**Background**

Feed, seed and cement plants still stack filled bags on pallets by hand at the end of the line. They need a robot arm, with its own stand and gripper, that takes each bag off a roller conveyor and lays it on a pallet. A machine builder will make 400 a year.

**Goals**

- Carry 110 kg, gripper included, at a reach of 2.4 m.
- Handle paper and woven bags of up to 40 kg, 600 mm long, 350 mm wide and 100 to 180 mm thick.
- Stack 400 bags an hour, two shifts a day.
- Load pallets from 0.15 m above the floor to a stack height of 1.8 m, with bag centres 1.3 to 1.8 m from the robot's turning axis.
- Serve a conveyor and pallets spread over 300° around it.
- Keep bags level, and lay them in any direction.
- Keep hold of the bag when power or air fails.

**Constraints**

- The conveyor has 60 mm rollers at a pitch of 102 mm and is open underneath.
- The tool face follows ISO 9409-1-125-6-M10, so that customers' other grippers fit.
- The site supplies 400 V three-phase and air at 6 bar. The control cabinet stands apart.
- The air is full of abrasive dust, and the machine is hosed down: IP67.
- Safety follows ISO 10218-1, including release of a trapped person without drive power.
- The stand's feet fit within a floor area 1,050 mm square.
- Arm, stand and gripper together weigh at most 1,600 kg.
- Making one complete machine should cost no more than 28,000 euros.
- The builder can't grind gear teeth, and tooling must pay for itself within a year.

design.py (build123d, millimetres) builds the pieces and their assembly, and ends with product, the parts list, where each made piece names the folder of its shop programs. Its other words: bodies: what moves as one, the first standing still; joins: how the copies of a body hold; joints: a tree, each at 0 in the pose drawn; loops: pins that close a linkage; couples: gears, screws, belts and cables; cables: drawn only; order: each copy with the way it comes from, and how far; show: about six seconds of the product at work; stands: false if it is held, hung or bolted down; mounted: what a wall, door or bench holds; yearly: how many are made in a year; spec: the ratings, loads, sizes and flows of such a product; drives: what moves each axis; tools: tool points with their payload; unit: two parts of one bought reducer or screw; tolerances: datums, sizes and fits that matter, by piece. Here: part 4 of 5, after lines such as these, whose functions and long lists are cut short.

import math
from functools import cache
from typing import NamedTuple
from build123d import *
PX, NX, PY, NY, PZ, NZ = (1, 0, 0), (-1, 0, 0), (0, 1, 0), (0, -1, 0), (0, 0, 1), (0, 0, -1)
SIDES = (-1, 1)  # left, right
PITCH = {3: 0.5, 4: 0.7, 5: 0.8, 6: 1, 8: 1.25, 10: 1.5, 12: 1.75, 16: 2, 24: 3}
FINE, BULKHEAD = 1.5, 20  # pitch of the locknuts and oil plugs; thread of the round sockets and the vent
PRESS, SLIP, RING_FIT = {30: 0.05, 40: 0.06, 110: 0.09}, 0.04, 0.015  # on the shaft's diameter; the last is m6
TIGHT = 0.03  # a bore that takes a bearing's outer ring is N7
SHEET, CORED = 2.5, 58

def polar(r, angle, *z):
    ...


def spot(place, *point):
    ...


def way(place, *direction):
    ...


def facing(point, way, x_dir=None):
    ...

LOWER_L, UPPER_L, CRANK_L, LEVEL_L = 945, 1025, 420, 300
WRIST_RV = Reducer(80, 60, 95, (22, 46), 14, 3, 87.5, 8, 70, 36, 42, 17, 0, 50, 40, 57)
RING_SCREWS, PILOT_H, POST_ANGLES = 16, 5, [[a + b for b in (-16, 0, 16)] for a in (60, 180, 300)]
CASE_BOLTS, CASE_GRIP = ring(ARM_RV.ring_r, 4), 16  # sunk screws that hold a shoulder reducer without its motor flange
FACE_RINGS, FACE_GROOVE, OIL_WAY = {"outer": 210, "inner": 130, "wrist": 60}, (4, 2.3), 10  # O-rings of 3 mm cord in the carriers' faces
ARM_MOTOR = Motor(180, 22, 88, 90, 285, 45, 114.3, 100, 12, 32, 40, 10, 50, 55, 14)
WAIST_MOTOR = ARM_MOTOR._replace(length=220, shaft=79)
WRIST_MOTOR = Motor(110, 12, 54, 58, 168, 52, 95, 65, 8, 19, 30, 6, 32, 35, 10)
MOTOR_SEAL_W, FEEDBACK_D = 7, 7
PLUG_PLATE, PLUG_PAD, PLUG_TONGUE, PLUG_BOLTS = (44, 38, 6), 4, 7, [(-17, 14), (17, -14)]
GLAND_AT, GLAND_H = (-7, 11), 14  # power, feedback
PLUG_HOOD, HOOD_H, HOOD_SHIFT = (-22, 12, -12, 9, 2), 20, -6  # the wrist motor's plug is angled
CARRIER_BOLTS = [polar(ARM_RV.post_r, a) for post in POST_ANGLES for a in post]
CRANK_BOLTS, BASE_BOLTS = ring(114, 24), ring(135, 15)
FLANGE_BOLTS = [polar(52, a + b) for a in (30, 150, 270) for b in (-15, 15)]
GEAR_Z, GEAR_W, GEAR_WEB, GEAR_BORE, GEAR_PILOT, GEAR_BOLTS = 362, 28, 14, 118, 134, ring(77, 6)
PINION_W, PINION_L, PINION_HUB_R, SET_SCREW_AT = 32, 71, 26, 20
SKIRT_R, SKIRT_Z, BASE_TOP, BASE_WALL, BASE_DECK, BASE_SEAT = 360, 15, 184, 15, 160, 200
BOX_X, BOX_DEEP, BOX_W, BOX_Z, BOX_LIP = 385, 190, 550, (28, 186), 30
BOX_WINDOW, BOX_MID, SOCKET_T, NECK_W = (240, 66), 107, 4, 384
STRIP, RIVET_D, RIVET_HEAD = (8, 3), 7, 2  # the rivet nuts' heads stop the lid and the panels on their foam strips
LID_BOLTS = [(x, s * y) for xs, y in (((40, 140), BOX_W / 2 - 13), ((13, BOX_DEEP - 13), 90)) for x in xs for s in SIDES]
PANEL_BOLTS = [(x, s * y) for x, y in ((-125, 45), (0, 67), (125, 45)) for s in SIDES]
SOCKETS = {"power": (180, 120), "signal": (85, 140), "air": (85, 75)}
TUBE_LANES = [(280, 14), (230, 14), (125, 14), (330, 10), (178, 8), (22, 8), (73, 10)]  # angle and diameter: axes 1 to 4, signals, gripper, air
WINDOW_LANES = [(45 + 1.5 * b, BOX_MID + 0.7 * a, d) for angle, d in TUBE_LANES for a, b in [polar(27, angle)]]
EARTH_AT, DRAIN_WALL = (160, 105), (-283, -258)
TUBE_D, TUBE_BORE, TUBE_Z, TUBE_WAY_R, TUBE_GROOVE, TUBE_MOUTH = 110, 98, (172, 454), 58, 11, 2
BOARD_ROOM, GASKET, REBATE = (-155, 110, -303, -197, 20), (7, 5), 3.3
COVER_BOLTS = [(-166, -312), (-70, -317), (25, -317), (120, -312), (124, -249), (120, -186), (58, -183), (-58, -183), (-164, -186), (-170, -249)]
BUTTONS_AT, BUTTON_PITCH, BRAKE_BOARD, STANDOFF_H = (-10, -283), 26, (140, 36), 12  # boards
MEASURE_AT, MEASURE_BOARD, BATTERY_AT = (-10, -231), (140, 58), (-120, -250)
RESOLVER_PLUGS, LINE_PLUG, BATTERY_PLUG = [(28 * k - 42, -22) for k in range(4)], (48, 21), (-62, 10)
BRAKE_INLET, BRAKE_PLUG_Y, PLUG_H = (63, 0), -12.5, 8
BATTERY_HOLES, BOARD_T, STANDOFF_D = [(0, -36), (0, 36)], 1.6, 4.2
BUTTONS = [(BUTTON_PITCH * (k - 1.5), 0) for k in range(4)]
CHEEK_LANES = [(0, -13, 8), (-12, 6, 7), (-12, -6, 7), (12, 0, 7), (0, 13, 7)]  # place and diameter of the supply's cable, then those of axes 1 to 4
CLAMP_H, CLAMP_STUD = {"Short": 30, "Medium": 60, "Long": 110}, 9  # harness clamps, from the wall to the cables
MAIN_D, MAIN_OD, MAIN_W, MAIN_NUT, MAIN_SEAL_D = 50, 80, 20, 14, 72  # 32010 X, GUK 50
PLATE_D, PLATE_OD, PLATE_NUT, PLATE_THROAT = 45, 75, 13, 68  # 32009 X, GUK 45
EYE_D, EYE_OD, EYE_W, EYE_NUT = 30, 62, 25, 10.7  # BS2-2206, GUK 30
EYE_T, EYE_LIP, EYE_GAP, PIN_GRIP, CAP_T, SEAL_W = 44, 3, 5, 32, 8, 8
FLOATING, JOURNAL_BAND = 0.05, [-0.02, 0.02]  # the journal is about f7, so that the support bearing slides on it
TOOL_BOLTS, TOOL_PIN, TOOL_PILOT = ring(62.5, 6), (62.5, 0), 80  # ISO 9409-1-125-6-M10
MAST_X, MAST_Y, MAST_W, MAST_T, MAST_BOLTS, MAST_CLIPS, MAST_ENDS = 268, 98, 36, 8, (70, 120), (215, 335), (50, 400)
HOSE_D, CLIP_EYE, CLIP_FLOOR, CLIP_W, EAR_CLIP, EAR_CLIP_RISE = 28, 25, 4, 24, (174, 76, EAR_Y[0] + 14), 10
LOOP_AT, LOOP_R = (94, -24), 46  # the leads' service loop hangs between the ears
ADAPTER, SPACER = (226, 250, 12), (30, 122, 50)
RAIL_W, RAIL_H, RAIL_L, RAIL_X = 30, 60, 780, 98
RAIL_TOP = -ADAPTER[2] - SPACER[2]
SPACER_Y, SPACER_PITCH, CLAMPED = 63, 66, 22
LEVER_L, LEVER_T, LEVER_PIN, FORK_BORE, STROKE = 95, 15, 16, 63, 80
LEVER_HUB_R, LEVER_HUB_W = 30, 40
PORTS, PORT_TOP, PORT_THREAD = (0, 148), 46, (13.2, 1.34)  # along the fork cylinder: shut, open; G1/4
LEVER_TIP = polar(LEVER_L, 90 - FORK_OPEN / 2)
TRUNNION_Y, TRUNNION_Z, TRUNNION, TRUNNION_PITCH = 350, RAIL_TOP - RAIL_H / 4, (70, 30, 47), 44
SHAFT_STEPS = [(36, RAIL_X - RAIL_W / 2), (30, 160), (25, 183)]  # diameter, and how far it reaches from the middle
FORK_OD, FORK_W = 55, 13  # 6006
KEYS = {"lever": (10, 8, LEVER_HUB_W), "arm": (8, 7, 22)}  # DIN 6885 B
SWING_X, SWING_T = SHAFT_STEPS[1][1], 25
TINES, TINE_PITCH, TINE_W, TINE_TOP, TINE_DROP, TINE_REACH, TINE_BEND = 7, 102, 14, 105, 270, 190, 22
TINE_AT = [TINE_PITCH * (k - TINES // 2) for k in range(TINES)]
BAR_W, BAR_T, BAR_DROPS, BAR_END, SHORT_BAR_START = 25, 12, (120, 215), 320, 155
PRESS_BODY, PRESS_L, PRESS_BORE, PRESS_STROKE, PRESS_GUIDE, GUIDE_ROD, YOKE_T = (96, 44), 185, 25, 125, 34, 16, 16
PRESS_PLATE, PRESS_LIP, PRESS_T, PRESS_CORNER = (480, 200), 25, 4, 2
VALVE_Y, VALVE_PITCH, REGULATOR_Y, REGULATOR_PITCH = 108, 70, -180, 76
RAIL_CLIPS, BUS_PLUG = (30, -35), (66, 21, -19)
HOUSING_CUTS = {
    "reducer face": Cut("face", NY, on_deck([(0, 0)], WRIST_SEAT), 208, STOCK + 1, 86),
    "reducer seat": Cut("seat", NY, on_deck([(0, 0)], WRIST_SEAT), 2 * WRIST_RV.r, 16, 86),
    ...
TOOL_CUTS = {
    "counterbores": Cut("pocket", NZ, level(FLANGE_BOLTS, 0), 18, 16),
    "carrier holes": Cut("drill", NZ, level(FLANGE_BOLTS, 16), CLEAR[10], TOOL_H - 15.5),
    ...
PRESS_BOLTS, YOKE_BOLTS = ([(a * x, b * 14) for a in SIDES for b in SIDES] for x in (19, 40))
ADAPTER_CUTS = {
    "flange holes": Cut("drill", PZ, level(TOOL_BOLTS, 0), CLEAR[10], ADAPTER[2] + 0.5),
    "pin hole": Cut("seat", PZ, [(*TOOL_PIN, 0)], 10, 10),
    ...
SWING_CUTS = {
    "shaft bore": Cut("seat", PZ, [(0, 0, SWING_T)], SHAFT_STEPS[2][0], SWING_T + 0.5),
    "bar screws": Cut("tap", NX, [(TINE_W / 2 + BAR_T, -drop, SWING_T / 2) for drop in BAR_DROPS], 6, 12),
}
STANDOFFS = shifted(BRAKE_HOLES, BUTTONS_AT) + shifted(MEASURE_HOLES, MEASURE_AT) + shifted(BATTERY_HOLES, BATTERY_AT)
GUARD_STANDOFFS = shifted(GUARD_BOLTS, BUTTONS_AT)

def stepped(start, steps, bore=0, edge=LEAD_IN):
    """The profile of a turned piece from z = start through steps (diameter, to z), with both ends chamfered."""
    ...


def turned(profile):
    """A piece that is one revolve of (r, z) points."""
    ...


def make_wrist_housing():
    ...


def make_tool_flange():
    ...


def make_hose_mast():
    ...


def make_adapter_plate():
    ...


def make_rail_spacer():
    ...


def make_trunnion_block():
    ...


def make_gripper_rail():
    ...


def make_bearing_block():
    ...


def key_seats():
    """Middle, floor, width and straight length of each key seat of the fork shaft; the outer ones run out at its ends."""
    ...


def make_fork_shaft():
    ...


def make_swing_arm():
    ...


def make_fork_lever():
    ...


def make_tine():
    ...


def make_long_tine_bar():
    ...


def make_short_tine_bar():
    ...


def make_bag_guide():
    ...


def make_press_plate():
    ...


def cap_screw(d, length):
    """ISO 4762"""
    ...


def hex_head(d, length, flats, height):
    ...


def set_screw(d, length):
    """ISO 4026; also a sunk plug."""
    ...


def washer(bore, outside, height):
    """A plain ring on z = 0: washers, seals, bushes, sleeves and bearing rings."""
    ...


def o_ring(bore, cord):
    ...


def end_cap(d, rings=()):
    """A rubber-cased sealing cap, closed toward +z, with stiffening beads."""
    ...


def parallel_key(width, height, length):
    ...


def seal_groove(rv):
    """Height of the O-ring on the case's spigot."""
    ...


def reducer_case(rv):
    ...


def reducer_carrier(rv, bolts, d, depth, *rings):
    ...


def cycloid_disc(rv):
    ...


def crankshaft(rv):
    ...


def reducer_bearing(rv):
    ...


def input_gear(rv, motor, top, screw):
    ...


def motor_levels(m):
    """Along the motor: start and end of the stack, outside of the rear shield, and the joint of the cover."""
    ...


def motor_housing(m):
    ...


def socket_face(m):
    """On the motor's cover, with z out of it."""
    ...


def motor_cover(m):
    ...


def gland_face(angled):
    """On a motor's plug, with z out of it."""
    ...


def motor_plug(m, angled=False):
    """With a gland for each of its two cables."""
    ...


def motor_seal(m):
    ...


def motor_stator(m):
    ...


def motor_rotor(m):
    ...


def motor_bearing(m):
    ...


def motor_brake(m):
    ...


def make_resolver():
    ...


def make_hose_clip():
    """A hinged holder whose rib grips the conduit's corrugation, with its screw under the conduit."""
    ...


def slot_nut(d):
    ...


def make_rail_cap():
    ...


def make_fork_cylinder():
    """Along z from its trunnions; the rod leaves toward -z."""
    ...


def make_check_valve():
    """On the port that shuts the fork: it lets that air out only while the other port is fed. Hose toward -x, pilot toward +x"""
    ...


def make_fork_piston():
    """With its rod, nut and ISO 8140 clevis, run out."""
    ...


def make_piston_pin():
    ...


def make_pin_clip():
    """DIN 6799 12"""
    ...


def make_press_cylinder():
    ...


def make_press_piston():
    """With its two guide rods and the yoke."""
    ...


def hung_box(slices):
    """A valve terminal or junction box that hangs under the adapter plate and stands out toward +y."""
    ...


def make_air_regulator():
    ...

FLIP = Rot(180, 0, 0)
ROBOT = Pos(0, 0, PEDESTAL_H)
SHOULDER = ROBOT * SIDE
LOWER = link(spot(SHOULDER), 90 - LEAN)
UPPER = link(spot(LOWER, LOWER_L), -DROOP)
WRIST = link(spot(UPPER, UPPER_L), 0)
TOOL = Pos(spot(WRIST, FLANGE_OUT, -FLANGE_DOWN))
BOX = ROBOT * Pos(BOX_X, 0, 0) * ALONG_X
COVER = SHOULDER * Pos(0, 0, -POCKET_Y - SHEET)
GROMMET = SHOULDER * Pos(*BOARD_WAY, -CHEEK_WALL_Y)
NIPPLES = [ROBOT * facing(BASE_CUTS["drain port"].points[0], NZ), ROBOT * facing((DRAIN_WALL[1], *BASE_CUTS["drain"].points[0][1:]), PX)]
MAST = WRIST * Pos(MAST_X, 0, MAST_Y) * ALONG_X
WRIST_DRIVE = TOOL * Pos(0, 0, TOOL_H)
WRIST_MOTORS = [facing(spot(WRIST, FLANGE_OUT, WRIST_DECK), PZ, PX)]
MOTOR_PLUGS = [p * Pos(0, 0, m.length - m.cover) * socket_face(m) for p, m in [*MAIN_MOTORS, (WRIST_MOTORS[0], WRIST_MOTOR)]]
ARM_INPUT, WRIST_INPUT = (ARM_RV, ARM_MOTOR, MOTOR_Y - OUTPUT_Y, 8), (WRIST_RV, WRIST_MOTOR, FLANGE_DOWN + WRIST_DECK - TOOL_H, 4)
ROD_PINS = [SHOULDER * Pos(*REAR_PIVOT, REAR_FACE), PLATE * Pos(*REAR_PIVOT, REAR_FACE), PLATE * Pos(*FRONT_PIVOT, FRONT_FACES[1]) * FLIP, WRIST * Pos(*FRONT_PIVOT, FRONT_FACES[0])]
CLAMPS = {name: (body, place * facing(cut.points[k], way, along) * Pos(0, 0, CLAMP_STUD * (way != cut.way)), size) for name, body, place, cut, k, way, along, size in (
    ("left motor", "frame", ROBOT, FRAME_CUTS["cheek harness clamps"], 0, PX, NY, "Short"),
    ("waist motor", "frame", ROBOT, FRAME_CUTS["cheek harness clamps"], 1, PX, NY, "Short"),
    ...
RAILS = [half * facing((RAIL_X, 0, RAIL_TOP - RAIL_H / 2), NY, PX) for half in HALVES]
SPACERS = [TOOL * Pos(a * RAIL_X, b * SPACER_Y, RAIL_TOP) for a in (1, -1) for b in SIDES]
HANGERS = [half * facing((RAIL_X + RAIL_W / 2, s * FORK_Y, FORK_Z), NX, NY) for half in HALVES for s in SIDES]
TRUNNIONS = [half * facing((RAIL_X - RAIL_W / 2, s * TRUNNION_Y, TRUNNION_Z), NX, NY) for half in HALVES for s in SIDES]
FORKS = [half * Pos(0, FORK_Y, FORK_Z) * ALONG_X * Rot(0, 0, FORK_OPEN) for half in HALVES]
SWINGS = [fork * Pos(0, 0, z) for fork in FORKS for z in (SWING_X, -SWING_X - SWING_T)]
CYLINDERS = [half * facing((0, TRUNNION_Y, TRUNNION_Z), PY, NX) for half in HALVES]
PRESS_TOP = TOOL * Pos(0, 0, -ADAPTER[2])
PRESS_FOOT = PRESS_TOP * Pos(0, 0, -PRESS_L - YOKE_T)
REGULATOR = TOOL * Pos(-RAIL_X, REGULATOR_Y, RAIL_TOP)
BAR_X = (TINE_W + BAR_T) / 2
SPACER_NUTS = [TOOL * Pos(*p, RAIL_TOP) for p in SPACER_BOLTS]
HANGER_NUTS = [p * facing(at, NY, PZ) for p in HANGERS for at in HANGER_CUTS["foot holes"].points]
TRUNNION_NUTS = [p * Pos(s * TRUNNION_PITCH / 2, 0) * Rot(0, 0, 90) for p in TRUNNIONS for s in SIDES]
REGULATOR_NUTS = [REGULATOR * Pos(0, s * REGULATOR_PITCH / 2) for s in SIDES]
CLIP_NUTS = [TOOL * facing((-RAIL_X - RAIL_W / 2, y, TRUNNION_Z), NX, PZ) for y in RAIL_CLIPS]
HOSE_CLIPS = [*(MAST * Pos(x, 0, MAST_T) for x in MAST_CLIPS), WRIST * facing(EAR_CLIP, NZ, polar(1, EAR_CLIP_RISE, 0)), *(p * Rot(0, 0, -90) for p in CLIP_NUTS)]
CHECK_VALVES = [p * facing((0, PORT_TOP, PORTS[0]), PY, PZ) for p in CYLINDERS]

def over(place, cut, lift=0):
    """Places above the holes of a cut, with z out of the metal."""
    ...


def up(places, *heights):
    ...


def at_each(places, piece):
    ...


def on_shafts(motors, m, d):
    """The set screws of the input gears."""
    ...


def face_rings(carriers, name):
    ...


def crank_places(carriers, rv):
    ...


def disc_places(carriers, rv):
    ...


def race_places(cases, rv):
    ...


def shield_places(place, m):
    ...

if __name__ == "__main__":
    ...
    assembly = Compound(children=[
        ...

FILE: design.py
        *at_each(up(ROD_PINS, EYE_GAP + EYE_T - CAP_T), end_cap(EYE_OD)),  # Eye cap
        WRIST * make_wrist_housing(),  # Wrist housing-1
        WRIST_DRIVE * reducer_case(WRIST_RV),  # Wrist reducer case-1
        WRIST_DRIVE * reducer_carrier(WRIST_RV, FLANGE_BOLTS, 10, 14, "wrist"),  # Wrist reducer carrier-1
        *face_rings([WRIST_DRIVE], "wrist"),  # Flange O-ring
        *at_each(disc_places([WRIST_DRIVE], WRIST_RV), cycloid_disc(WRIST_RV)),  # Wrist cycloid disc
        *at_each(crank_places([WRIST_DRIVE], WRIST_RV), crankshaft(WRIST_RV)),  # Wrist eccentric shaft
        *at_each(race_places([WRIST_DRIVE], WRIST_RV), reducer_bearing(WRIST_RV)),  # Wrist main bearing
        WRIST_DRIVE * input_gear(*WRIST_INPUT),  # Wrist input gear-1
        *on_shafts(WRIST_MOTORS, WRIST_MOTOR, 4),  # Wrist gear screw
        *at_each(over(WRIST, HOUSING_CUTS["oil filler"]), set_screw(10, 8)),  # Wrist filler plug
        *at_each(up([WRIST_DRIVE], seal_groove(WRIST_RV)), o_ring(155, 3)),  # Wrist O-ring
        *at_each(over(WRIST, HOUSING_CUTS["ring"], WRIST_RV.flange[1] - WRIST_RV.flange[0]), cap_screw(8, 45)),  # Wrist ring screw
        *at_each(WRIST_MOTORS, motor_housing(WRIST_MOTOR)),  # Wrist motor housing
        *at_each(up(WRIST_MOTORS, motor_levels(WRIST_MOTOR)[0]), motor_stator(WRIST_MOTOR)),  # Wrist stator
        *at_each(WRIST_MOTORS, motor_rotor(WRIST_MOTOR)),  # Wrist rotor
        *at_each(shield_places(WRIST_MOTORS[0], WRIST_MOTOR), motor_bearing(WRIST_MOTOR)),  # Wrist rotor bearing
        *at_each(up(WRIST_MOTORS, -8), motor_seal(WRIST_MOTOR)),  # Wrist motor seal
        *at_each(up(WRIST_MOTORS, motor_levels(WRIST_MOTOR)[2]), motor_brake(WRIST_MOTOR)),  # Wrist brake
        *at_each(up(WRIST_MOTORS, motor_levels(WRIST_MOTOR)[3]), make_resolver()),  # Wrist resolver
        *at_each(up(WRIST_MOTORS, motor_levels(WRIST_MOTOR)[3]), motor_cover(WRIST_MOTOR)),  # Wrist motor cover
        *at_each(MOTOR_PLUGS[:3], motor_plug(ARM_MOTOR)),  # Motor plug
        MOTOR_PLUGS[3] * motor_plug(WRIST_MOTOR, angled=True),  # Wrist motor plug-1
        *at_each([p * Pos(*at, PLUG_PLATE[2]) for p in MOTOR_PLUGS for at in PLUG_BOLTS], cap_screw(4, 12)),  # Plug screw
        *at_each(up(WRIST_MOTORS, -4.5), o_ring(92, 2)),  # Wrist motor O-ring
        *at_each(over(WRIST, HOUSING_CUTS["motor screws"], WRIST_MOTOR.flange), cap_screw(8, 30)),  # Wrist motor screw
        MAST * make_hose_mast(),  # Hose mast-1
        *at_each(over(WRIST, HOUSING_CUTS["mast screws"], MAST_T), cap_screw(8, 25)),  # Mast screw
        *at_each(HOSE_CLIPS, make_hose_clip()),  # Hose clip
        *at_each(up(HOSE_CLIPS, CLIP_FLOOR), cap_screw(6, 12)),  # Clip screw
        TOOL * make_tool_flange(),  # Tool flange-1
        *at_each(over(TOOL, TOOL_CUTS["carrier holes"]), cap_screw(10, 40)),  # Flange screw
        *at_each(over(TOOL, TOOL_CUTS["plug"]), hex_head(10, 10, 17, 4)),  # Flange plug
        TOOL * Pos(*TOOL_PIN, -10) * turned(stepped(0, [(10 + RING_FIT, 20)])),  # Tool dowel-1
        TOOL * make_adapter_plate(),  # Adapter plate-1
        *at_each([PRESS_TOP * Pos(*p) * FLIP for p in TOOL_BOLTS], cap_screw(10, 30)),  # Tool screw

        *at_each(SPACERS, make_rail_spacer()),  # Rail spacer
        *at_each(RAILS, make_gripper_rail()),  # Gripper rail
        *at_each([p * turn * Pos(0, 0, RAIL_L / 2) for p in RAILS for turn in (Pos(), FLIP)], make_rail_cap()),  # Rail cap
        *at_each(SPACER_NUTS + HANGER_NUTS + TRUNNION_NUTS + REGULATOR_NUTS, slot_nut(8)),  # Slot nut
        *at_each(CLIP_NUTS, slot_nut(6)),  # Clip nut
        *at_each(up(SPACER_NUTS, -RAIL_TOP), cap_screw(8, 70)),  # Rail screw
        *at_each(HANGERS, make_bearing_block()),  # Bearing block
        *at_each(TRUNNIONS, make_trunnion_block()),  # Trunnion block
        *at_each(up(HANGER_NUTS + TRUNNION_NUTS, CLAMPED), cap_screw(8, 30)),  # Block screw
        *at_each(up(HANGERS, RAIL_W - FORK_W), washer(38.06, FORK_OD, FORK_W)),  # Fork bearing outer ring
        *at_each(up(HANGERS, RAIL_W - FORK_W), washer(SHAFT_STEPS[1][0], 38, FORK_W)),  # Fork bearing inner ring
        *at_each(up(TRUNNIONS, TRUNNION[2] - 15), washer(16, 18.05, 15)),  # Trunnion bush
        *at_each(CYLINDERS, make_fork_cylinder()),  # Fork cylinder
        *at_each(CYLINDERS, make_fork_piston()),  # Fork piston
        *at_each(CHECK_VALVES, make_check_valve()),  # Check valve
        *at_each([p * Pos(*LEVER_TIP) for p in FORKS], make_piston_pin()),  # Piston pin
        *at_each([p * Pos(*LEVER_TIP, -17.6) for p in FORKS], make_pin_clip()),  # Pin clip
        *at_each(FORKS, make_fork_shaft()),  # Fork shaft
        *at_each(up(FORKS, -LEVER_HUB_W / 2), make_fork_lever()),  # Fork lever
        *at_each([p * Pos(floor, 0, z) for p in FORKS for z, floor, _, _ in key_seats()[:1]], parallel_key(*KEYS["lever"])),  # Lever key
        *at_each([p * facing((-(SHAFT_STEPS[0][0] - SLIP) / 2 - 12, 0, 0), NX) for p in FORKS], set_screw(6, 12)),  # Lever set screw
        *at_each([p * Pos(floor, 0, z) for p in FORKS for z, floor, _, _ in key_seats()[:0:-1]], parallel_key(*KEYS["arm"])),  # Arm key
        *at_each(SWINGS, make_swing_arm()),  # Swing arm
        *at_each([p * turn * Pos(0, 0, SWING_X + SWING_T) for p in FORKS for turn in (Pos(), FLIP)], washer(8.4, 40, 3)),  # Shaft washer
        *at_each([p * turn * Pos(0, 0, SWING_X + SWING_T + 3) for p in FORKS for turn in (Pos(), FLIP)], cap_screw(8, 16)),  # Shaft screw
        *at_each([p * Pos(BAR_X, -BAR_DROPS[1]) for p in FORKS], make_long_tine_bar()),  # Long tine bar
        *at_each([p * Pos(BAR_X, -BAR_DROPS[0]) * turn for p in FORKS for turn in (Pos(), FLIP)], make_short_tine_bar()),  # Short tine bar
        *at_each([q for p in SWINGS for q in over(p, SWING_CUTS["bar screws"], BAR_T)], cap_screw(6, 20)),  # Bar screw
        *at_each(up(FORKS, *TINE_AT), make_tine()),  # Tine
        *at_each([p * facing((TINE_W / 2 + BAR_T, -drop, z), PX) for p in FORKS for drop, row in zip(BAR_DROPS, (TINE_AT[:2] + TINE_AT[-2:], TINE_AT)) for z in row],
                 cap_screw(6, 25)),  # Tine screw
        *at_each([p * facing((TINE_W / 2, -BAR_DROPS[0], 0), PX, NZ) for p in FORKS], make_bag_guide()),  # Bag guide
        *at_each([p * facing((TINE_W / 2 + SHEET, -BAR_DROPS[0], z), PX) for p in FORKS for z in TINE_AT[2:-2]], cap_screw(6, 12)),  # Guide screw
        PRESS_TOP * make_press_cylinder(),  # Press cylinder-1
        PRESS_TOP * make_press_piston(),  # Press piston-1
        *at_each(over(TOOL, ADAPTER_CUTS["cylinder holes"]), cap_screw(6, 25)),  # Cylinder screw
        PRESS_FOOT * make_press_plate(),  # Press plate-1
        *at_each([PRESS_FOOT * Pos(*p, -PRESS_T) * FLIP for p in YOKE_BOLTS], cap_screw(6, 16)),  # Press screw
        PRESS_TOP * Rot(0, 0, 180) * Pos(0, VALVE_Y) * hung_box(5),  # Valve terminal-1
        PRESS_TOP * Pos(0, VALVE_Y) * hung_box(1),  # Junction box-1
        *at_each(over(TOOL, ADAPTER_CUTS["valve holes"]), cap_screw(6, 20)),  # Valve screw
        REGULATOR * make_air_regulator(),  # Air regulator-1
        *at_each(up(REGULATOR_NUTS, 4), cap_screw(8, 12)),  # Regulator screw
    ])


# ---- The product
WHITE, GREY, BRIGHT = "#e8e8e4 paint", "#d2d3cd paint", "aluminium"
IRON, S235, CRMO, ALU, INOX = "ductile iron", "mild steel S235", "alloy steel 42CrMo4", "aluminium 6061-T6", "stainless steel 304"
MADE = {
    (S235, GREY): ["Pedestal top", "Pedestal leg", "Pedestal sole", "Pedestal tie", "Pedestal web"],
    (IRON, WHITE): ["Base", "Frame", "Motor flange", "Lower arm", "Crank", "Upper arm", "Elbow plate", "Drive rod", "Rear rod", "Front rod"],
    ("aluminium A356", WHITE): ["Wrist housing"],
    ("steel DC01", WHITE): ["Box lid", "Board cover"],
    ("steel DC01", "dark grey paint"): ["Gauge cover"],
    ("steel DC01", "zinc steel"): ["Connector box", "Box tray"],
    ("galvanised steel DX51D", "zinc steel"): ["Connector panel", "Blank panel"],
    ("structural steel S355", "zinc steel"): ["Cable tube", "Hose mast", "Swing arm", "Fork lever"],
    (CRMO, "steel"): ["Rod pin", "Clevis pin", "Clevis sleeve", "Stop pin", "Centre gear", "Waist pinion"],
    (CRMO, "chrome"): ["Elbow stub", "Elbow shaft", "Wrist shaft"],
    ("steel C45", "chrome"): ["Seal spacer", "Seal ring"],
    ("steel C45", "steel"): ["Guide sleeve", "Fork shaft"],
    ("acetal (POM)", "white plastic"): ["Thrust washer"],
    ("PA12", "white plastic"): ["Button guard"],
    ("steel C45", "blackened steel"): ["Tool flange"],
    (ALU, BRIGHT): ["Adapter plate", "Rail spacer", "Bearing block", "Trunnion block"],
    ("aluminium 6063-T6", BRIGHT): ["Gripper rail"],
    ("aluminium 5052-H32", BRIGHT): ["Press plate"],
    (INOX, "stainless steel"): ["Tine", "Long tine bar", "Short tine bar", "Bag guide"],
    ("FR4", "green plastic"): ["Brake release board", "Measuring board"],
}
SCREWS = {  # class 12.9 in the drives and pivots, but 8.8 in the wrist housing's aluminium, as elsewhere; all go in with thread lock, which the joins leave out
    "M3x8": ["Board screw", "Guard screw"], "M4x12": ["Socket screw", "Plug screw"], "M5x10": ["Cover screw"], "M5x16": ["Panel screw", "Lid screw"],
    "M6x12": ["Gauge screw", "Earth screw", "Clip screw", "Guide screw", "Buffer screw"], "M6x16": ["Press screw"], "M6x20": ["Bar screw", "Valve screw"], "M6x25": ["Tine screw", "Cylinder screw"],
    "M8x12": ["Regulator screw"], "M8x16": ["Box screw", "Shaft screw"], "M8x25": ["Mast screw"], "M8x30": ["Gear screw", "Block screw", "Reducer screw", "Wrist motor screw"],
    "M8x45": ["Wrist ring screw"], "M8x50": ["Pin screw"], "M8x70": ["Rail screw"], "M10x30": ["Tool screw"], "M10x40": ["Flange screw"], "M10x50": ["Crank screw"],
    "M12x30": ["Pinion screw", "Clevis screw"], "M12x40": ["Motor screw"], "M12x60": ["Waist ring screw", "Arm ring screw"], "M12x70": ["Stub screw"],
    "M16x60": ["Base screw"], "M16x130": ["Lower arm screw"],
}
O_RINGS = {"Waist": "375x3", "Arm": "280x2", "Wrist": "155x3", "Motor": "111x2", "Wrist motor": "92x2", "Tube": "105x3",
           **{name: f"{bore}x3" for name, bore in zip(("Carrier", "Inner carrier", "Flange"), FACE_RINGS.values())}}
PAINTED_OVER = ["Waist ring screw", "Arm ring screw", "Wrist ring screw", "Motor screw", "Wrist motor screw", "Cover screw", "Lid screw"]


def bought(name, material, finish, **more):
    return {"bought": name, "material": material, "finish": finish, **more}


def threads(points, d, z0, z1, male=False, pitch=None):
    return [{"male": male, "d": d, "pitch": pitch or PITCH[d], "from": [*p, z0], "to": [*p, z1]} for p in points]


def stud(d, length, pitch=None):
    return threads([(0, 0)], d, 0, -length, True, pitch)


def hub_thread(rv, motor, top, d):
    return {"threads": [{"male": False, "d": d, "pitch": PITCH[d], "from": [-rv.hub_r, 0, top - SET_SCREW_AT], "to": [-motor.shaft_d / 2, 0, top - SET_SCREW_AT]}]}


def motor_pieces(joint, m, rating, grams, **rotor):
    name = f"AC servo motor 400 V {rating}, with resolver, thermistor, shaft oil seal and keyed socket, IP67"
    parts = (("motor housing", "aluminium", WHITE), ("stator", "steel", "copper"), ("rotor", "steel", "steel"), ("rotor bearing", "steel", "steel"),
             ("brake", "steel", "blackened steel"), ("resolver", "steel", "brass"), ("motor cover", "aluminium", WHITE), ("motor seal", *NBR))
    socket = [{"male": False, "d": 4, "pitch": PITCH[4], "from": spot(socket_face(m), *at), "to": spot(socket_face(m), *at, -8)} for at in PLUG_BOLTS]
    more = {"rotor": rotor, "motor cover": {"threads": socket}}
    return {f"{joint} {part}": bought(name, material, finish, grams=g, **more.get(part, {})) for (part, material, finish), g in zip(parts, grams)}


def reducer_pieces(joint, name, grams, others):
    parts = [f"{joint} {part}" for part in ("reducer case", "cycloid disc", "eccentric shaft", "main bearing")]
    return {part: bought(name, "steel", WHITE if part == parts[0] else "steel", grams=g, **others.get(part, {})) for part, g in zip(parts + list(others), grams)}


def each(name, last, first=1):
    return [f"{name}-{k}" for k in range(first, last + 1)]


def nth(k, *names):
    return [f"{name}-{k}" for name in names]


def lot(name, size, k):
    """The k-th lot of so many copies."""
    return each(name, size * k, size * (k - 1) + 1)


def motor_frame(joint, k=1):
    return nth(k, *(f"{joint} {part}" for part in ("motor housing", "stator", "brake", "resolver", "motor cover", "motor seal"))) + lot(f"{joint} rotor bearing", 2, k)


def rv_case(joint, k=1):
    return [f"{joint} reducer case-{k}"] + lot(f"{joint} main bearing", 2, k)


def rv_works(joint, k=1):
    return lot(f"{joint} cycloid disc", 2, k) + lot(f"{joint} eccentric shaft", 3, k)


def pin_set(k):
    return nth(k, "Rod pin", "Pin screw", "Thrust washer", "Eye bearing inner ring", "Pin locknut")


def eye_set(*numbers):
    return [name for k in numbers for name in nth(k, "Eye bearing outer ring", "Circlip", *["Eye cap"][:k < 5])]


def clevis_set(k):
    return nth(k, "Clevis pin", "Clevis sleeve", "Clevis screw") + [f"Eye bearing inner ring-{k + 4}"] + lot("Thrust washer", 2, k + 2)


def fork_set(k):
    pairs = ("Fork bearing inner ring", "Arm key", "Swing arm", "Shaft washer", "Shaft screw", "Short tine bar")
    return (nth(k, "Fork shaft", "Fork lever", "Lever key", "Lever set screw", "Long tine bar", "Bag guide") + [f"{pairs[0]}-{n}" for n in FORK_BLOCKS[k]]
            + [name for pair in pairs[1:] for name in lot(pair, 2, k)] + lot("Bar screw", 4, k) + lot("Tine", TINES, k) + lot("Tine screw", 11, k) + lot("Guide screw", 3, k))


def hinge(name, on, moves, place, axis, span=None, **more):
    return {"name": name, "type": "hinge", "on": on, "moves": moves, "at": spot(place), "axis": axis, **({"range": span} if span else {}), **more}


def put(names, source=None, travel=150):
    return {"put": [names] if isinstance(names, str) else names, **({"from": source, "travel": travel} if source else {})}


def aside(name, steps, source=None, travel=150, path=None):
    """A group that is built on the bench, and the step that brings it in."""
    return [{"group": name, "steps": steps}, {**put(f"@{name}", source, travel), **({"path": path} if path else {})}]


def eye_steps(k, source):
    return [put(nth(k, "Eye bearing outer ring", "Eye bearing inner ring"), source), put(f"Circlip-{k}", source)]


def arm_reducer_steps(k, carrier, source, *rings, first=()):
    steps = [put(rv_case("Arm", k) + rv_works("Arm", k) + [carrier]), put(f"Arm O-ring-{k}", source), *[put(name, tuple(-v for v in source)) for name in rings]]
    return [*aside(f"arm reducer {k}", steps, source, 200), *first, put(lot("Reducer screw", len(CASE_BOLTS), k), source)]


def arm_motor_steps(k, source):
    motor = [put(motor_frame("Arm", k) + [f"Arm rotor-{k}"]), put([f"Motor O-ring-{k + 1}", f"Arm input gear-{k}"], tuple(-v for v in source)), put(f"Arm gear screw-{k}", PZ)]
    return [put(f"Motor flange-{k}", source), put(lot("Arm ring screw", RING_SCREWS, k), source), put(nth(k, "Filler plug", "Drain plug"), source),
            *aside(f"arm motor {k}", motor, source), put(lot("Motor screw", 4, k + 1), source, 340)]


def plug_steps(k, name):
    out = way(MOTOR_PLUGS[k - 1], *PZ)
    return [put(name, out, 30), put(lot("Plug screw", 2, k), out, 30)]


def rail_steps(k, inward):
    nuts = [f"Slot nut-{first + 4 * (k - 1) + n}" for first in (1, 9, 17) for n in range(4)] + (each("Slot nut", 26, 25) + each("Clip nut", 2)) * (k == 2)
    return [put(f"Gripper rail-{k}"), put(nuts, PY, RAIL_L + 20), put(lot("Bearing block", 2, k), NZ), put(lot("Block screw", 4, k), NZ),
            put(lot("Trunnion block", 2, k), inward), put(lot("Block screw", 4, k + 2), inward), put(lot("Trunnion bush", 2, k), inward),
            *[put(nth(n, "Fork bearing outer ring", "Fork bearing inner ring"), inward) for n in (2 * k - 1, 2 * k)],
            *[put(f"Rail cap-{2 * k - n}", way(RAILS[k - 1], 0, 0, 2 * n - 1)) for n in (1, 0)]]


def fork_drive_steps(k):
    along, out, back = (way(FORKS[k - 1], *v) for v in (PZ, PX, NX))
    return aside(f"fork drive {k}", [put(f"Fork shaft-{k}"), put(f"Lever key-{k}", out), put(f"Fork lever-{k}", along, 220), put(f"Lever set screw-{k}", back),
                                     put(nth(k, "Fork cylinder", "Fork piston"), way(CYLINDERS[k - 1], *PZ)), put(f"Piston pin-{k}", along), put(f"Pin clip-{k}", back)], NX, 320)


def fork_steps(k):
    ends, out, back = [way(FORKS[k - 1], *v) for v in (PZ, NZ)], way(FORKS[k - 1], *PX), way(FORKS[k - 1], *NX)
    return [put(lot("Arm key", 2, k), out, 30), *[put(f"{name}-{2 * k - 1 + n}", ends[n]) for n in (0, 1) for name in ("Swing arm", "Shaft washer", "Shaft screw")],
            put([f"Long tine bar-{k}", *lot("Short tine bar", 2, k)], back, 40), put(lot("Bar screw", 4, k), back, 40), put(lot("Tine", TINES, k), back, 40),
            put(lot("Tine screw", 11, k), out, 40), put(f"Bag guide-{k}", out, 20), put(lot("Guide screw", 3, k), out, 20)]


def drawing(cuts, position=None, *datums, closer=None):
    """The tolerances of a piece: seats are IT7, about their drawn size where that is a tight one; seats and journals are held in place to the cuts named as datums, some closer."""
    def inside(cut, at):
        if cut.kind == "face":
            return spot(facing(at, cut.way), 0.36 * cut.d + 0.14 * cut.other)
        return spot(facing(at, cut.way), cut.d / 2 if cut.kind == "spigot" else 0, 0, -3)

    def feature(name, cut, at):
        size = JOURNAL_BAND if cut.kind == "spigot" else "JS7" if round(cut.d + TIGHT, 2) % 1 == 0 else "H7"
        placed = position and "mastering" not in name and not (name in datums and at == cut.points[0])
        return {"at": inside(cut, at), "d": cut.d, "size": size, **({"position": (closer or {}).get(name, position)} if placed else {})}

    features = [feature(name, cut, at) for name, cut in cuts.items() if cut.kind == "seat" or name == "journal" for at in cut.points]
    return {"general": "ISO 2768-mK", "features": features, **({"datums": [inside(cuts[name], cuts[name].points[0]) for name in datums]} if datums else {})}


def lead(d, *runs, finish="black rubber"):
    return {"d": d, "finish": finish, "through": [point for run in runs for point in run]}


def run(body, place, *points):
    """Points (x, y, z, direction) of a cable on one body."""
    return [[body, spot(place, x, y, z), way(place, *direction)] for x, y, z, direction in points]


FORK_BLOCKS = {1: (2, 3), 2: (1, 4)}  # the bearing blocks of each fork
RIVETS, CLINCHED = len(LID_BOLTS) + 2 * len(PANEL_BOLTS), len(STANDOFFS + GUARD_STANDOFFS)
WAIST_UNIT = "sealed hollow cycloidal reducer RV-320C, ratio 35.61, 3136 N m, with angular-contact main bearings for 20580 N m"
ARM_UNIT = "sealed cycloidal reducer RV-500N, ratio 192.75, 4900 N m, with angular-contact main bearings for 11000 N m"  # drilled to order, for 16 screws
WRIST_UNIT = "sealed cycloidal reducer RV-40E, ratio 57, 412 N m, with angular-contact main bearings for 1666 N m"
FORK_CYLINDER = "pneumatic cylinder, bore 63, stroke 80, 6 bar, front trunnion, rod clevis and two reed switches"
PRESS_CYLINDER = "guided pneumatic cylinder, bore 25, stroke 125, 6 bar, with two 16 mm guide rods in plain bushes and two reed switches"
NBR = ("rubber NBR", "black rubber")
STEEL = ("steel", "steel")


# ---- Harness
def from_socket(socket, beside, lane):
    """From a socket through the entry grommet and up the waist tube; from the grommet to the frame's clamps it lies loose, to take the twist."""
    (y, z), (a, b) = SOCKETS[socket], polar(27, TUBE_LANES[lane][0])
    return (run("base", BOX, (y + beside, z, BOX_DEEP - 11, NZ), *[(*WINDOW_LANES[lane][:2], deep, NZ) for deep in (3, -18)])
            + run("base", ROBOT, (95 + a, b, BOX_MID + a / 2, NX), (a, b, 190, PZ)) + run("frame", ROBOT, (a, b, TUBE_Z[1] - 5, PZ)))


def in_clamp(name, right, above):
    body, place, size = CLAMPS[name]
    return run(body, place, *[(x, -right, CLAMP_H[size] + above, PX) for x in (-11, 11)])


def from_plug(board_at, plug):
    return run("frame", COVER * Pos(*board_at), (*plug, STANDOFF_H + BOARD_T + PLUG_H, PZ))


def through_cheek(lane):
    return run("frame", GROMMET, *[(*CHEEK_LANES[lane][:2], z, PZ) for z in (-35, 5)])


def from_boards(lane):
    return from_plug(MEASURE_AT, [LINE_PLUG, *RESOLVER_PLUGS][lane]) + through_cheek(lane)


def backward(points):
    return [[body, at, tuple(-v for v in direction)] for body, at, direction in points[::-1]]


def into_plug(axis, gland):
    return run("wrist" if axis == 4 else "frame", MOTOR_PLUGS[axis - 1] * gland_face(axis == 4), *[(GLAND_AT[gland], 0, z, NZ) for z in (GLAND_H + 2, 0)])


def to_waist_motor(gland):
    s = SIDE_BY_SIDE[gland]
    return in_clamp("waist motor", -s, 0) + run("frame", ROBOT, (-68 + s, -258 - s, 580, (-1, 0, 6))) + into_plug(1, gland)


def to_left_motor(gland):
    s = SIDE_BY_SIDE[gland]
    return in_clamp("left motor", s, 0) + run("frame", ROBOT, (-92 + s, -370, 470 + s / 2, (-1, -2, 0)), (-215 + s, -515 - s, 520, (-6, -5, 7))) + into_plug(2, gland)


def to_right_motor(gland):
    s = SIDE_BY_SIDE[gland]
    return in_clamp("right motor", 0, s) + run("frame", ROBOT, (-255 - s, 420, 490 + s, PY)) + into_plug(3, gland)


def through_arms(right, above):
    def in_bundle(*points):
        return [(*(Vector(x, y, z + right) + Vector(-to[1], to[0]).normalized() * above), to) for x, y, z, to in points]

    return (run("frame", SHOULDER, *in_bundle((-45, -122, -28, (1, 2, 0)))) + run("lower arm", LOWER, *in_bundle((130, 0, -28, PX))) + in_clamp("lower arm", right, above)
            + run("lower arm", LOWER, *in_bundle((810, -8, 0, PX))) + run("upper arm", UPPER, *in_bundle((15, 55, 0, (1, 1, 0)), (200, 100, 0, PX)))
            + in_clamp("upper arm", right, above))


def service_loop(start, end):
    """Side by side over the arm's hub, then down and up again, moving sideways from start to end. With the arm raised the hub winds up 50 of the loop,
    with it lowered it gives 45 back, and no bend is under 34; their wear sleeve is left out"""
    (x, y), drift = LOOP_AT, (end - start) / (3 * LOOP_R)
    return (run("upper arm", UPPER, (UPPER_L - 110, 38, start, PX), (UPPER_L - 20, LOOP_R, start, PX))
            + run("wrist", WRIST, (x - LOOP_R, y, start, NY), (x, y - LOOP_R, (start + end) / 2, (1, 0, drift)), (x + LOOP_R, y, end, PY)))


def to_wrist_motor(gland, lane):
    return service_loop(lane, GLAND_AT[gland] + HOOD_SHIFT) + into_plug(4, gland)


def to_conduit(lane, beside):
    x, y, z, along = CONDUIT_MOUTH
    return service_loop(lane, lane + 28) + run("wrist", WRIST, (124, 30, lane + 37, (0, 8, 1))) + run("wrist", HOSE_CLIPS[2], (x, y, z + beside, along))


def to_wrist(right, above):
    return in_clamp("shoulder", right, above) + through_arms(right, above)


def on_gripper(*points):  # the push-in fittings and cable ties are left out
    return run("gripper", TOOL, *points)


def in_clip(k, body):
    return run(body, HOSE_CLIPS[k], *[(s * CLIP_W / 2, 0, CLIP_EYE, PX) for s in SIDES])


def to_port(k, port):
    """Into the check valve on a fork cylinder's first port, or into its second."""
    return run(f"cylinder {k}", CYLINDERS[k - 1], (0, PORT_TOP, PORTS[1], NY)) if port else run(f"cylinder {k}", CHECK_VALVES[k - 1], (-22, 0, 14, PX))


def to_reed(k, s):
    """To the reed switch at one end of a fork cylinder's stroke."""
    return run(f"cylinder {k}", CYLINDERS[k - 1], (24, 24, 72 + s * STROKE / 2, (-1, -1, 2)))


BRAKE_PLUGS = [BRAKE_INLET] + [(x, -BRAKE_PLUG_Y) for x, _ in BUTTONS]
SIDE_BY_SIDE = (-4, 7)  # a motor's two cables in their clamp
CONDUIT_MOUTH, CONDUIT_END = (-CLIP_W / 2 - 4, 0, CLIP_EYE, PX), (-RAIL_X - RAIL_W / 2 - CLIP_EYE, RAIL_CLIPS[1] - 20, TRUNNION_Z, NY)
CABLES = [
    lead(14, from_socket("power", -30, 0), run("frame", ROBOT, (-18, -82, 511, (-1, -2, 0))), to_waist_motor(0)),
    lead(14, from_socket("power", -10, 1), run("frame", ROBOT, (-34, -69, 499, (-1, -5, 0))), to_left_motor(0)),
    lead(14, from_socket("power", 30, 2), run("frame", ROBOT, (-80, 36, 507, NX)), to_right_motor(0)),
    lead(10, from_socket("power", 10, 3), to_wrist(-5.5, 0), to_wrist_motor(0, -17)),
    lead(8, from_socket("signal", -5, 4), run("frame", ROBOT, (-80, -8, 490, NX)), backward(from_boards(0))),
    lead(FEEDBACK_D, from_boards(1), run("frame", ROBOT, (-90, -78, 515, PX)), to_waist_motor(1)),
    lead(FEEDBACK_D, from_boards(2), run("frame", ROBOT, (-100, -88, 478, PX)), to_left_motor(1)),
    lead(FEEDBACK_D, from_boards(3), to_right_motor(1)),
    lead(FEEDBACK_D, from_boards(4), run("frame", ROBOT, (-172, -52, 555, (-1, 1, 3))), through_arms(0, -7), to_wrist_motor(1, -5)),
    lead(8, from_socket("signal", 5, 5), to_wrist(0, 7.2), to_conduit(5, 5)),
    lead(10, from_socket("air", 0, 6), to_wrist(5.5, 0), to_conduit(17, -5), finish="blue plastic"),
    lead(HOSE_D, run("wrist", HOSE_CLIPS[2], CONDUIT_MOUTH), in_clip(2, "wrist"), run("wrist", WRIST, (275, 114, 62, (2, 2, 1))), in_clip(0, "wrist"), in_clip(1, "wrist"),
         run("wrist", WRIST, (470, 440, 125, PX), (660, 125, 95, NY)),  # a loop long enough to wind round the wrist either way
         on_gripper((-490, 85, 0, NZ), (-360, 140, -160, PX), (-190, 135, -110, (2, -1, 1))), in_clip(3, "gripper"), in_clip(4, "gripper"), on_gripper(CONDUIT_END), finish="dark grey rubber"),
    lead(10, on_gripper(CONDUIT_END, (-162, -132, -60, (-1, -12, 3)), (-RAIL_X - 20, REGULATOR_Y, RAIL_TOP + 12, PX)), finish="blue plastic"),
    lead(8, on_gripper((-RAIL_X + 20, REGULATOR_Y, RAIL_TOP + 12, PX), (-38, -VALVE_Y - 42, -40, PY)), finish="blue plastic"),
    lead(8, on_gripper(CONDUIT_END, (-122, -124, -46, (3, -2, 2)), (-BUS_PLUG[0], -VALVE_Y - BUS_PLUG[1], BUS_PLUG[2] - ADAPTER[2], PX))),
    lead(5, on_gripper((-44, 22 - VALVE_Y, -42, PY), (-62, 0, -42, PY), (-44, VALVE_Y - 22, -42, PY))),
    *[lead(6, on_gripper((x, -VALVE_Y - 42, -22, NY), (x, 70 - TRUNNION_Y - z, up_to, NY)), to_port(2, z)) for x, z, up_to in zip((0, 19), PORTS, (-17, 10))],
    *[lead(6, on_gripper((x, 22 - VALVE_Y, -30, PY), (x + 20, -25, -30, PY), (x + 20, 70, -44, PY), (x + 20, 150, -44, PY), (x - 36, TRUNNION_Y + z - 70, up_to, PY)), to_port(1, z))
      for x, z, up_to in zip((40, 48), PORTS, (-17, 10))],
    *[lead(4, run(f"cylinder {k}", valve, (18, 0, 27, PX), (PORTS[1] - 9, 0, -5, PX))) for k, valve in enumerate(CHECK_VALVES, 1)],
    *[lead(6, on_gripper((x, -VALVE_Y, -50, NZ), (x, -PRESS_BODY[1] / 2, z, PY))) for x, z in ((-10, -90), (10, -160))],
    *[lead(4, on_gripper((x, VALVE_Y, -50, NZ), (x, PRESS_BODY[1] / 2, z, NY))) for x, z in ((-8, -75), (8, -160))],
    *[lead(4, on_gripper((-33 - 3 * s, VALVE_Y + 42, -30, PY), (-33 - 3 * s, TRUNNION_Y - 10, -35, PY)), to_reed(1, s)) for s in SIDES],
    *[lead(4, on_gripper((38 + 4 * s, VALVE_Y, -50, NZ), (60 + 3 * s, 30, -75, NY), (60 + 3 * s, -150, -65, NY), (38 + 3 * s, 10 - TRUNNION_Y, -40, NY)), to_reed(2, s)) for s in SIDES],
    lead(4, on_gripper((-RAIL_X + 10, REGULATOR_Y + 22, -48, PY), (-70, -110, -52, PY), (-70, 40, -52, PY), (-36, VALVE_Y - 22, -30, PY))),
    *[lead(4, from_plug(BUTTONS_AT, plug), through_cheek(lane)[:1]) for lane, plug in enumerate(BRAKE_PLUGS)],
    *[lead(1.6, run("frame", COVER * Pos(*BATTERY_AT), (8, 20 + s, STANDOFF_H + 19, PZ)), backward(from_plug(MEASURE_AT, (BATTERY_PLUG[0], BATTERY_PLUG[1] + s))), finish=finish)
      for s, finish in ((1.25, "red plastic"), (-1.25, "black plastic"))],
    lead(5, run("base", BOX, (SOCKETS["power"][0], SOCKETS["power"][1] + 12, BOX_DEEP - 11, NZ), (EARTH_AT[0], EARTH_AT[1] + 16, SHEET + 14, NZ)), finish="#9acd32 plastic"),
    lead(OIL_WAY, run("base", NIPPLES[0], (0, 0, 28, PZ)), run("base", ROBOT, (-118, 0, 90, NX)), run("base", NIPPLES[1], (0, 0, 28, NZ))),
]

product = {
    "name": "Bag palletizing robot arm",
    "yearly": 400,
    "pieces": {
        **{name: {"folder": name.lower().replace(" ", "_"), "material": material, "finish": finish} for (material, finish), names in MADE.items() for name in names},
        **{name: {"bought": f"ISO4762 {size}", "finish": WHITE if name in PAINTED_OVER else "zinc steel"} for size, names in SCREWS.items() for name in names},
        "Foot bolt": {"bought": "ISO4017 M24x80"},
        "Foot washer": {"bought": "ISO7089 M24"},
        "Tool dowel": {"bought": "ISO2338 10x20"},
        "Lever set screw": {"bought": "ISO4026 M6x12"},
        "Arm gear screw": {"bought": "ISO4026 M8x8"},
        "Wrist gear screw": {"bought": "ISO4026 M4x4"},
        "Socket nut": {"bought": "ISO10511 M4"},
        "Rivet nut": bought("closed-end rivet nut M5, sealed under its head", "steel", "zinc steel", threads=threads([(0, 0)], 5, RIVET_HEAD, -15)),
        "Pin clip": {"bought": "DIN6799 12"},
        "Standoff": bought("blind self-clinching standoff M3 x 12", "steel", "zinc steel", threads=threads([(0, 0)], 3, STANDOFF_H, 4)),
        "Fork bearing outer ring": {"bought": "BEARING 6006"},
        "Fork bearing inner ring": {"bought": "BEARING 6006"},  # sealed, 2RS
        **{f"{name} O-ring": {"bought": f"ORING {size}"} for name, size in O_RINGS.items()},
        **motor_pieces("Waist", WAIST_MOTOR, "5.2 kW 20 N m, 4500 rpm at most, 24 V brake 32 N m", (3800, 8200, 5600, 250, 2500, 200, 600, 15),
                       threads=threads([(0, 0)], 12, -WAIST_MOTOR.shaft, 28 - WAIST_MOTOR.shaft)),
        **motor_pieces("Arm", ARM_MOTOR, "6 kW 24 N m, 4500 rpm at most, 24 V brake 32 N m", (4600, 11000, 7400, 250, 2500, 200, 600, 15)),
        **motor_pieces("Wrist", WRIST_MOTOR, "1.8 kW 6 N m, 4500 rpm at most, 24 V brake 8 N m", (1200, 1700, 1700, 70, 600, 200, 400, 6)),
        **{name: bought(f"keyed {form} hybrid motor plug, 3 + PE contacts {amps} A 630 V and 10 for signals, with gasket and glands for {m.cable_d} and {FEEDBACK_D} mm, IP67", "aluminium", WHITE, grams=70)
           for name, form, m, amps in (("Motor plug", "straight", ARM_MOTOR, 40), ("Wrist motor plug", "angled", WRIST_MOTOR, 16))},
        **reducer_pieces("Waist", WAIST_UNIT, (28000, 6500, 1000, 1900, 25000, 6500),
                         {"Waist reducer carrier": {"threads": threads(BASE_BOLTS, 16, 0, 26)}, "Waist input tube": {"threads": threads(GEAR_BOLTS, 8, GEAR_Z - BASE_SEAT, GEAR_Z - BASE_SEAT - 20)}}),
        **reducer_pieces("Arm", ARM_UNIT, (16500, 5300, 1200, 1150, 23600, 23600, 600),
                         {"Lower arm carrier": {}, "Crank carrier": {"threads": threads(CRANK_BOLTS, 10, 0, 22)}, "Arm input gear": hub_thread(*ARM_INPUT)}),
        **reducer_pieces("Wrist", WRIST_UNIT, (3600, 650, 160, 150, 3300, 100),
                         {"Wrist reducer carrier": {"threads": threads(FLANGE_BOLTS, 10, 0, 14)}, "Wrist input gear": hub_thread(*WRIST_INPUT)}),
        **{f"Taper bearing {ring_name}": bought("taper roller bearing 32010 X, 50 x 80 x 20", *STEEL) for ring_name in ("cone", "cup")},
        **{f"Plate bearing {ring_name}": bought("taper roller bearing 32009 X, 45 x 75 x 20", *STEEL) for ring_name in ("cone", "cup")},
        **{f"Gear bearing {side} ring": bought("open ball bearing 61826, 130 x 165 x 18", *STEEL) for side in ("inner", "outer")},
        **{f"Eye bearing {side} ring": bought("sealed spherical roller bearing BS2-2206, 30 x 62 x 25", *STEEL) for side in ("inner", "outer")},
        **{f"Support bearing {side} ring": bought("sealed ball bearing 61828 C3, 140 x 175 x 18", *STEEL) for side in ("inner", "outer")},
        **{f"{name} locknut": bought(f"slotted locknut with nylon ring GUK M{d}x1.5", *STEEL, threads=threads([(0, 0)], d, 0, height, pitch=FINE))
           for name, d, height in (("Shaft", MAIN_D, MAIN_NUT), ("Plate", PLATE_D, PLATE_NUT), ("Pin", EYE_D, EYE_NUT))},
        "Circlip": bought("circlip DIN 472 62 x 2", "spring steel", "blackened steel", flexible=True),
        "Tube seal": bought("radial shaft seal 110 x 130 x 12, with dust lip and bare steel back", *NBR),
        "V-ring": bought("V-ring V-110 A", *NBR),
        "Shaft seal": bought("radial shaft seal 60 x 72 x 8", *NBR),
        "Spacer seal": bought("radial shaft seal 60 x 80 x 8", *NBR),
        "Plate seal": bought("radial shaft seal 60 x 75 x 8", *NBR),
        "Plate cap": bought("beaded sealing cap VK 75 x 8", NBR[0], WHITE),
        "Elbow cap": bought("beaded sealing cap VK 80 x 8", NBR[0], WHITE),

        "Wrist cap": bought("sealing cap VK 80 x 8", NBR[0], WHITE),
        "Eye cap": bought("sealing cap VK 62 x 8", NBR[0], WHITE),
        "Filler plug": bought("hexagon plug M16x1.5, taper thread", "steel", WHITE, threads=stud(16, 10, FINE)),
        "Drain plug": bought("magnetic drain plug M16x1.5, taper thread", "steel", "blackened steel", threads=stud(16, 10, FINE)),
        "Flange plug": bought("hexagon plug M10x1, taper thread", "steel", "zinc steel", threads=stud(10, 10, 1)),
        "Wrist filler plug": bought("socket plug DIN 906 M10x1", "steel", WHITE, threads=stud(10, 8, 1)),
        "Drain nipple": bought("straight fitting M16x1.5, taper thread, for 10 mm oil hose", "brass", "brass", threads=stud(16, 10, FINE)),
        "Eye bolt": bought("lifting eye bolt DIN 580 M16", "steel", "zinc steel", threads=stud(16, 26)),
        "Pinion washer": bought("hardened shaft end washer 13 x 42 x 8", *STEEL),
        "Shaft washer": bought("shaft end washer 8.4 x 40 x 3", "steel", "zinc steel"),
        "Lever key": bought("parallel key DIN 6885 B 10 x 8 x 40", *STEEL),
        "Arm key": bought("parallel key DIN 6885 B 8 x 7 x 22", *STEEL),
        "Stop buffer sleeve": bought("polyurethane buffer tube 40 x 50 x 138", "TPU", "#dcdcd4 plastic"),
        "Shoulder buffer": bought("polyurethane buffer 40 x 20 with M8 stud", "TPU", "black rubber", threads=stud(8, 10)),
        "Crank buffer": bought("polyurethane buffer block 60 x 44 x 20 on a steel plate, for M6, natural", "TPU", "#dcdcd4 plastic"),
        "Elbow buffer": bought("polyurethane buffer block 60 x 30 x 30 on a steel plate, for M6, natural", "TPU", "#dcdcd4 plastic"),
        "Arm buffer": bought("polyurethane buffer block 60 x 44 x 20 on a steel plate, for M6, black", "TPU", "black rubber"),
        "Power socket": bought("heavy-duty connector, size 16 B, 12 + PE contacts 40 A 690 V, keyed, with gasket and hood", "aluminium", "black paint", grams=700),
        "Signal socket": bought("round bulkhead connector M20x1.5, 19 poles 24 V 8 A, keyed", "brass", "chrome", grams=90, threads=stud(BULKHEAD, 14, FINE)),
        "Air coupling": bought("bulkhead air coupling M20x1.5 for 10 mm hose", "brass", "chrome", grams=90, threads=stud(BULKHEAD, 14, FINE)),
        "Bulkhead nut": bought("gland locknut M20x1.5", "brass", "chrome", threads=threads([(0, 0)], BULKHEAD, 0, 5, pitch=FINE)),
        "Earth lug": bought("angled ring terminal M6 for 6 mm2, toothed, protective earth", "copper", "zinc steel"),
        "Entry grommet": bought("slit cable entry grommet for a 240 x 66 window, seven cables 8 to 14", "rubber EPDM", "black rubber"),
        **{f"{name} gasket": bought(f"self-adhesive EPDM foam strip {width} x {height}", "EPDM foam rubber", "black rubber")
           for name, (width, height) in (("Cover", GASKET), ("Neck", GASKET), ("Lid", STRIP), ("Panel", STRIP))},
        "Edge guard": bought("push-on cable protection bush for 110 x 6 tube", "TPU", "black rubber"),
        **{f"{size} harness clamp": bought(f"rubber-lined cable clamp 22, hinged, on an M8 stud, {height} high", "steel", "zinc steel", threads=stud(8, CLAMP_STUD))
           for size, height in CLAMP_H.items()},
        "Button strip": bought("sealed four-key rubber button strip, self-adhesive", "silicone", "black rubber"),
        "Harness grommet": bought("slit cable grommet for a 48 hole, five cables 7 to 8", "rubber EPDM", "black rubber"),
        "Vent": bought("screw-in pressure vent M20x1.5 with its seal", "PA6", "black plastic", threads=stud(BULKHEAD, 10, FINE)),
        "Backup battery": bought("lithium primary battery pack 7.2 V 2.6 Ah with pulse capacitor, 0.3 A, fused, with keyed plug", "ABS", "blue plastic", grams=55),
        "Hose clip": bought("hinged conduit holder NW 23 with strain relief rib", "PA6", "grey plastic"),
        **{name: bought(f"T-slot nut, slot 8, M{d}", "steel", "zinc steel", threads=threads([(0, 0)], d, -0.6, -8.3)) for name, d in (("Slot nut", 8), ("Clip nut", 6))},
        "Rail cap": bought("profile end cap 30 x 60 with barbed pegs", "PA6", "black plastic"),
        "Trunnion bush": bought("plain bearing bush 16 x 18 x 15", "bronze", "brass"),
        "Fork cylinder": bought(FORK_CYLINDER, "aluminium", BRIGHT, grams=950,
                                threads=[{"male": False, "d": PORT_THREAD[0], "pitch": PORT_THREAD[1], "from": [0, PORT_TOP, PORTS[0]], "to": [0, PORT_TOP - 11, PORTS[0]]}]),
        "Check valve": bought("pilot-operated check valve G1/4 for 6 mm hose, with manual release", "brass", "chrome", grams=60, threads=stud(PORT_THREAD[0], 8, PORT_THREAD[1])),
        "Fork piston": bought(FORK_CYLINDER, "steel", "chrome", grams=650),
        "Piston pin": bought("headed clevis pin 16 x 40 with groove", *STEEL),
        "Press cylinder": bought(PRESS_CYLINDER, "aluminium", BRIGHT, grams=1700, threads=threads(PRESS_BOLTS, 6, 0, -18)),
        "Press piston": bought(PRESS_CYLINDER, "steel", "chrome", grams=1150, threads=threads(YOKE_BOLTS, 6, -PRESS_L - YOKE_T, -PRESS_L - 2)),
        **{name: bought(what, "aluminium", finish, grams=g, threads=threads([(s * VALVE_PITCH / 2, 0) for s in SIDES], 6, 0, -14)) for name, what, finish, g in (
            ("Valve terminal", "valve terminal with fieldbus node and bistable 5/2 solenoid valves, 24 V 1 W each", "grey paint", 600),
            ("Junction box", "fieldbus input box 24 V, 8 x M8 sockets", "light grey plastic", 300))},
        "Air regulator": bought("air regulator 0 to 10 bar with gauge, pressure switch and foot", "aluminium", "#d8d6b4 paint", grams=400),
    },
    "bodies": {
        "base": ["Base-1"],
        "frame": [*nth(1, "Frame", "Waist O-ring", "Tube seal", "Stop pin", "Stop buffer sleeve", "Board cover", "Brake release board", "Measuring board", "Backup battery", "Button strip", "Vent", "Harness grommet"),
                  *nth(1, "Cover gasket", "Medium harness clamp", "Long harness clamp", "Gear bearing outer ring"), *each("Short harness clamp", 2), "Bulkhead nut-3",
                  *each("Motor plug", 3), *each("Plug screw", 6), *each("Reducer screw", 2 * len(CASE_BOLTS)), "Button guard-1", *each("Guard screw", 2), *each("Crank buffer", 3, 2), "Buffer screw-2", "Buffer screw-7",
                  *rv_case("Waist"), *rv_case("Arm", 1), *rv_case("Arm", 2), *motor_frame("Waist"), *motor_frame("Arm", 1), *motor_frame("Arm", 2), *pin_set(1),
                  *each("Waist ring screw", RING_SCREWS), *each("Arm ring screw", 2 * RING_SCREWS), *each("Shoulder buffer", 2), *each("Arm O-ring", 2), *each("Motor flange", 2),
                  *each("Filler plug", 4), *each("Drain plug", 3), *each("Motor O-ring", 3), *each("Motor screw", 12), *each("Cover screw", len(COVER_BOLTS)), *each("Standoff", CLINCHED), *each("Board screw", len(STANDOFFS))],
        "waist input": ["Waist input tube-1", "Centre gear-1", "Gear bearing inner ring-1", *each("Gear screw", len(GEAR_BOLTS))],
        "waist rotor": nth(1, "Waist rotor", "Waist pinion", "Pinion washer", "Pinion screw"),
        "lower arm rotor": nth(1, "Arm rotor", "Arm input gear", "Arm gear screw"),
        "crank rotor": nth(2, "Arm rotor", "Arm input gear", "Arm gear screw"),
        "lower arm": [*nth(1, "Lower arm", "Lower arm carrier", "Support bearing outer ring", "Crank buffer", "Arm buffer", "Spacer seal", "Elbow cap"), *rv_works("Arm", 1),
                      *each("Elbow buffer", 2), *(f"Buffer screw-{k}" for k in (1, 3, 5, 6)),
                      *each("Lower arm screw", len(CARRIER_BOLTS)), *each("Taper bearing cup", 2), *each("Shaft seal", 2), "Carrier O-ring-2", "Inner carrier O-ring-1", "Medium harness clamp-2"],
        "crank": [*nth(1, "Crank", "Crank carrier", "Support bearing inner ring"), *rv_works("Arm", 2), *each("Crank screw", len(CRANK_BOLTS)), *clevis_set(1)],
        "upper arm": [*nth(1, "Upper arm", "Elbow stub", "Elbow shaft", "Wrist shaft", "Seal spacer", "Seal ring", "Plate locknut"), "Arm buffer-2", "Buffer screw-4", "Medium harness clamp-3",
                      *each("Stub screw", 2), *each("Taper bearing cone", 4), *each("Plate bearing cone", 2), *each("Shaft locknut", 4), *clevis_set(2)],
        "drive rod": ["Drive rod-1", *eye_set(5, 6)],
        "rear rod": ["Rear rod-1", *eye_set(1, 2)],
        "front rod": ["Front rod-1", *eye_set(3, 4)],
        "elbow plate": [*nth(1, "Elbow plate", "Plate seal", "Plate cap"), *each("Plate bearing cup", 2), *pin_set(2), *pin_set(3)],
        "wrist": [*nth(1, "Wrist housing", "Wrist O-ring", "Wrist motor O-ring", "Wrist filler plug", "Wrist motor plug", "Hose mast"), *rv_case("Wrist"), *motor_frame("Wrist"), *pin_set(4), *each("Taper bearing cup", 4, 3),
                  *each("Shaft seal", 4, 3), *each("Wrist cap", 2), *each("Wrist ring screw", RING_SCREWS), *each("Wrist motor screw", 4), *each("Mast screw", 2), *each("Hose clip", 3), *each("Clip screw", 3),
                  *each("Plug screw", 8, 7)],
        "wrist rotor": nth(1, "Wrist rotor", "Wrist input gear", "Wrist gear screw"),
        "gripper": [*nth(1, "Tool flange", "Wrist reducer carrier", "Flange O-ring", "Flange plug", "Tool dowel", "Adapter plate", "Press cylinder", "Valve terminal", "Junction box", "Air regulator"), *rv_works("Wrist"),
                    *[copy for name, count in (("Flange screw", 6), ("Tool screw", 6), ("Rail spacer", 4), ("Gripper rail", 2), ("Rail cap", 4), ("Slot nut", 26), ("Rail screw", 8),
                                               ("Bearing block", 4), ("Trunnion block", 4), ("Block screw", 16), ("Fork bearing outer ring", 4), ("Trunnion bush", 4),
                                               ("Cylinder screw", 4), ("Valve screw", 4), ("Regulator screw", 2), ("Clip nut", 2)) for copy in each(name, count)],
                    *each("Hose clip", 5, 4), *each("Clip screw", 5, 4)],
        **{f"fork {k}": fork_set(k) for k in (1, 2)},
        **{f"cylinder {k}": nth(k, "Fork cylinder", "Check valve") for k in (1, 2)},
        **{f"piston {k}": nth(k, "Fork piston", "Piston pin", "Pin clip") for k in (1, 2)},
        "press": ["Press piston-1", "Press plate-1", *each("Press screw", 4)],
    },
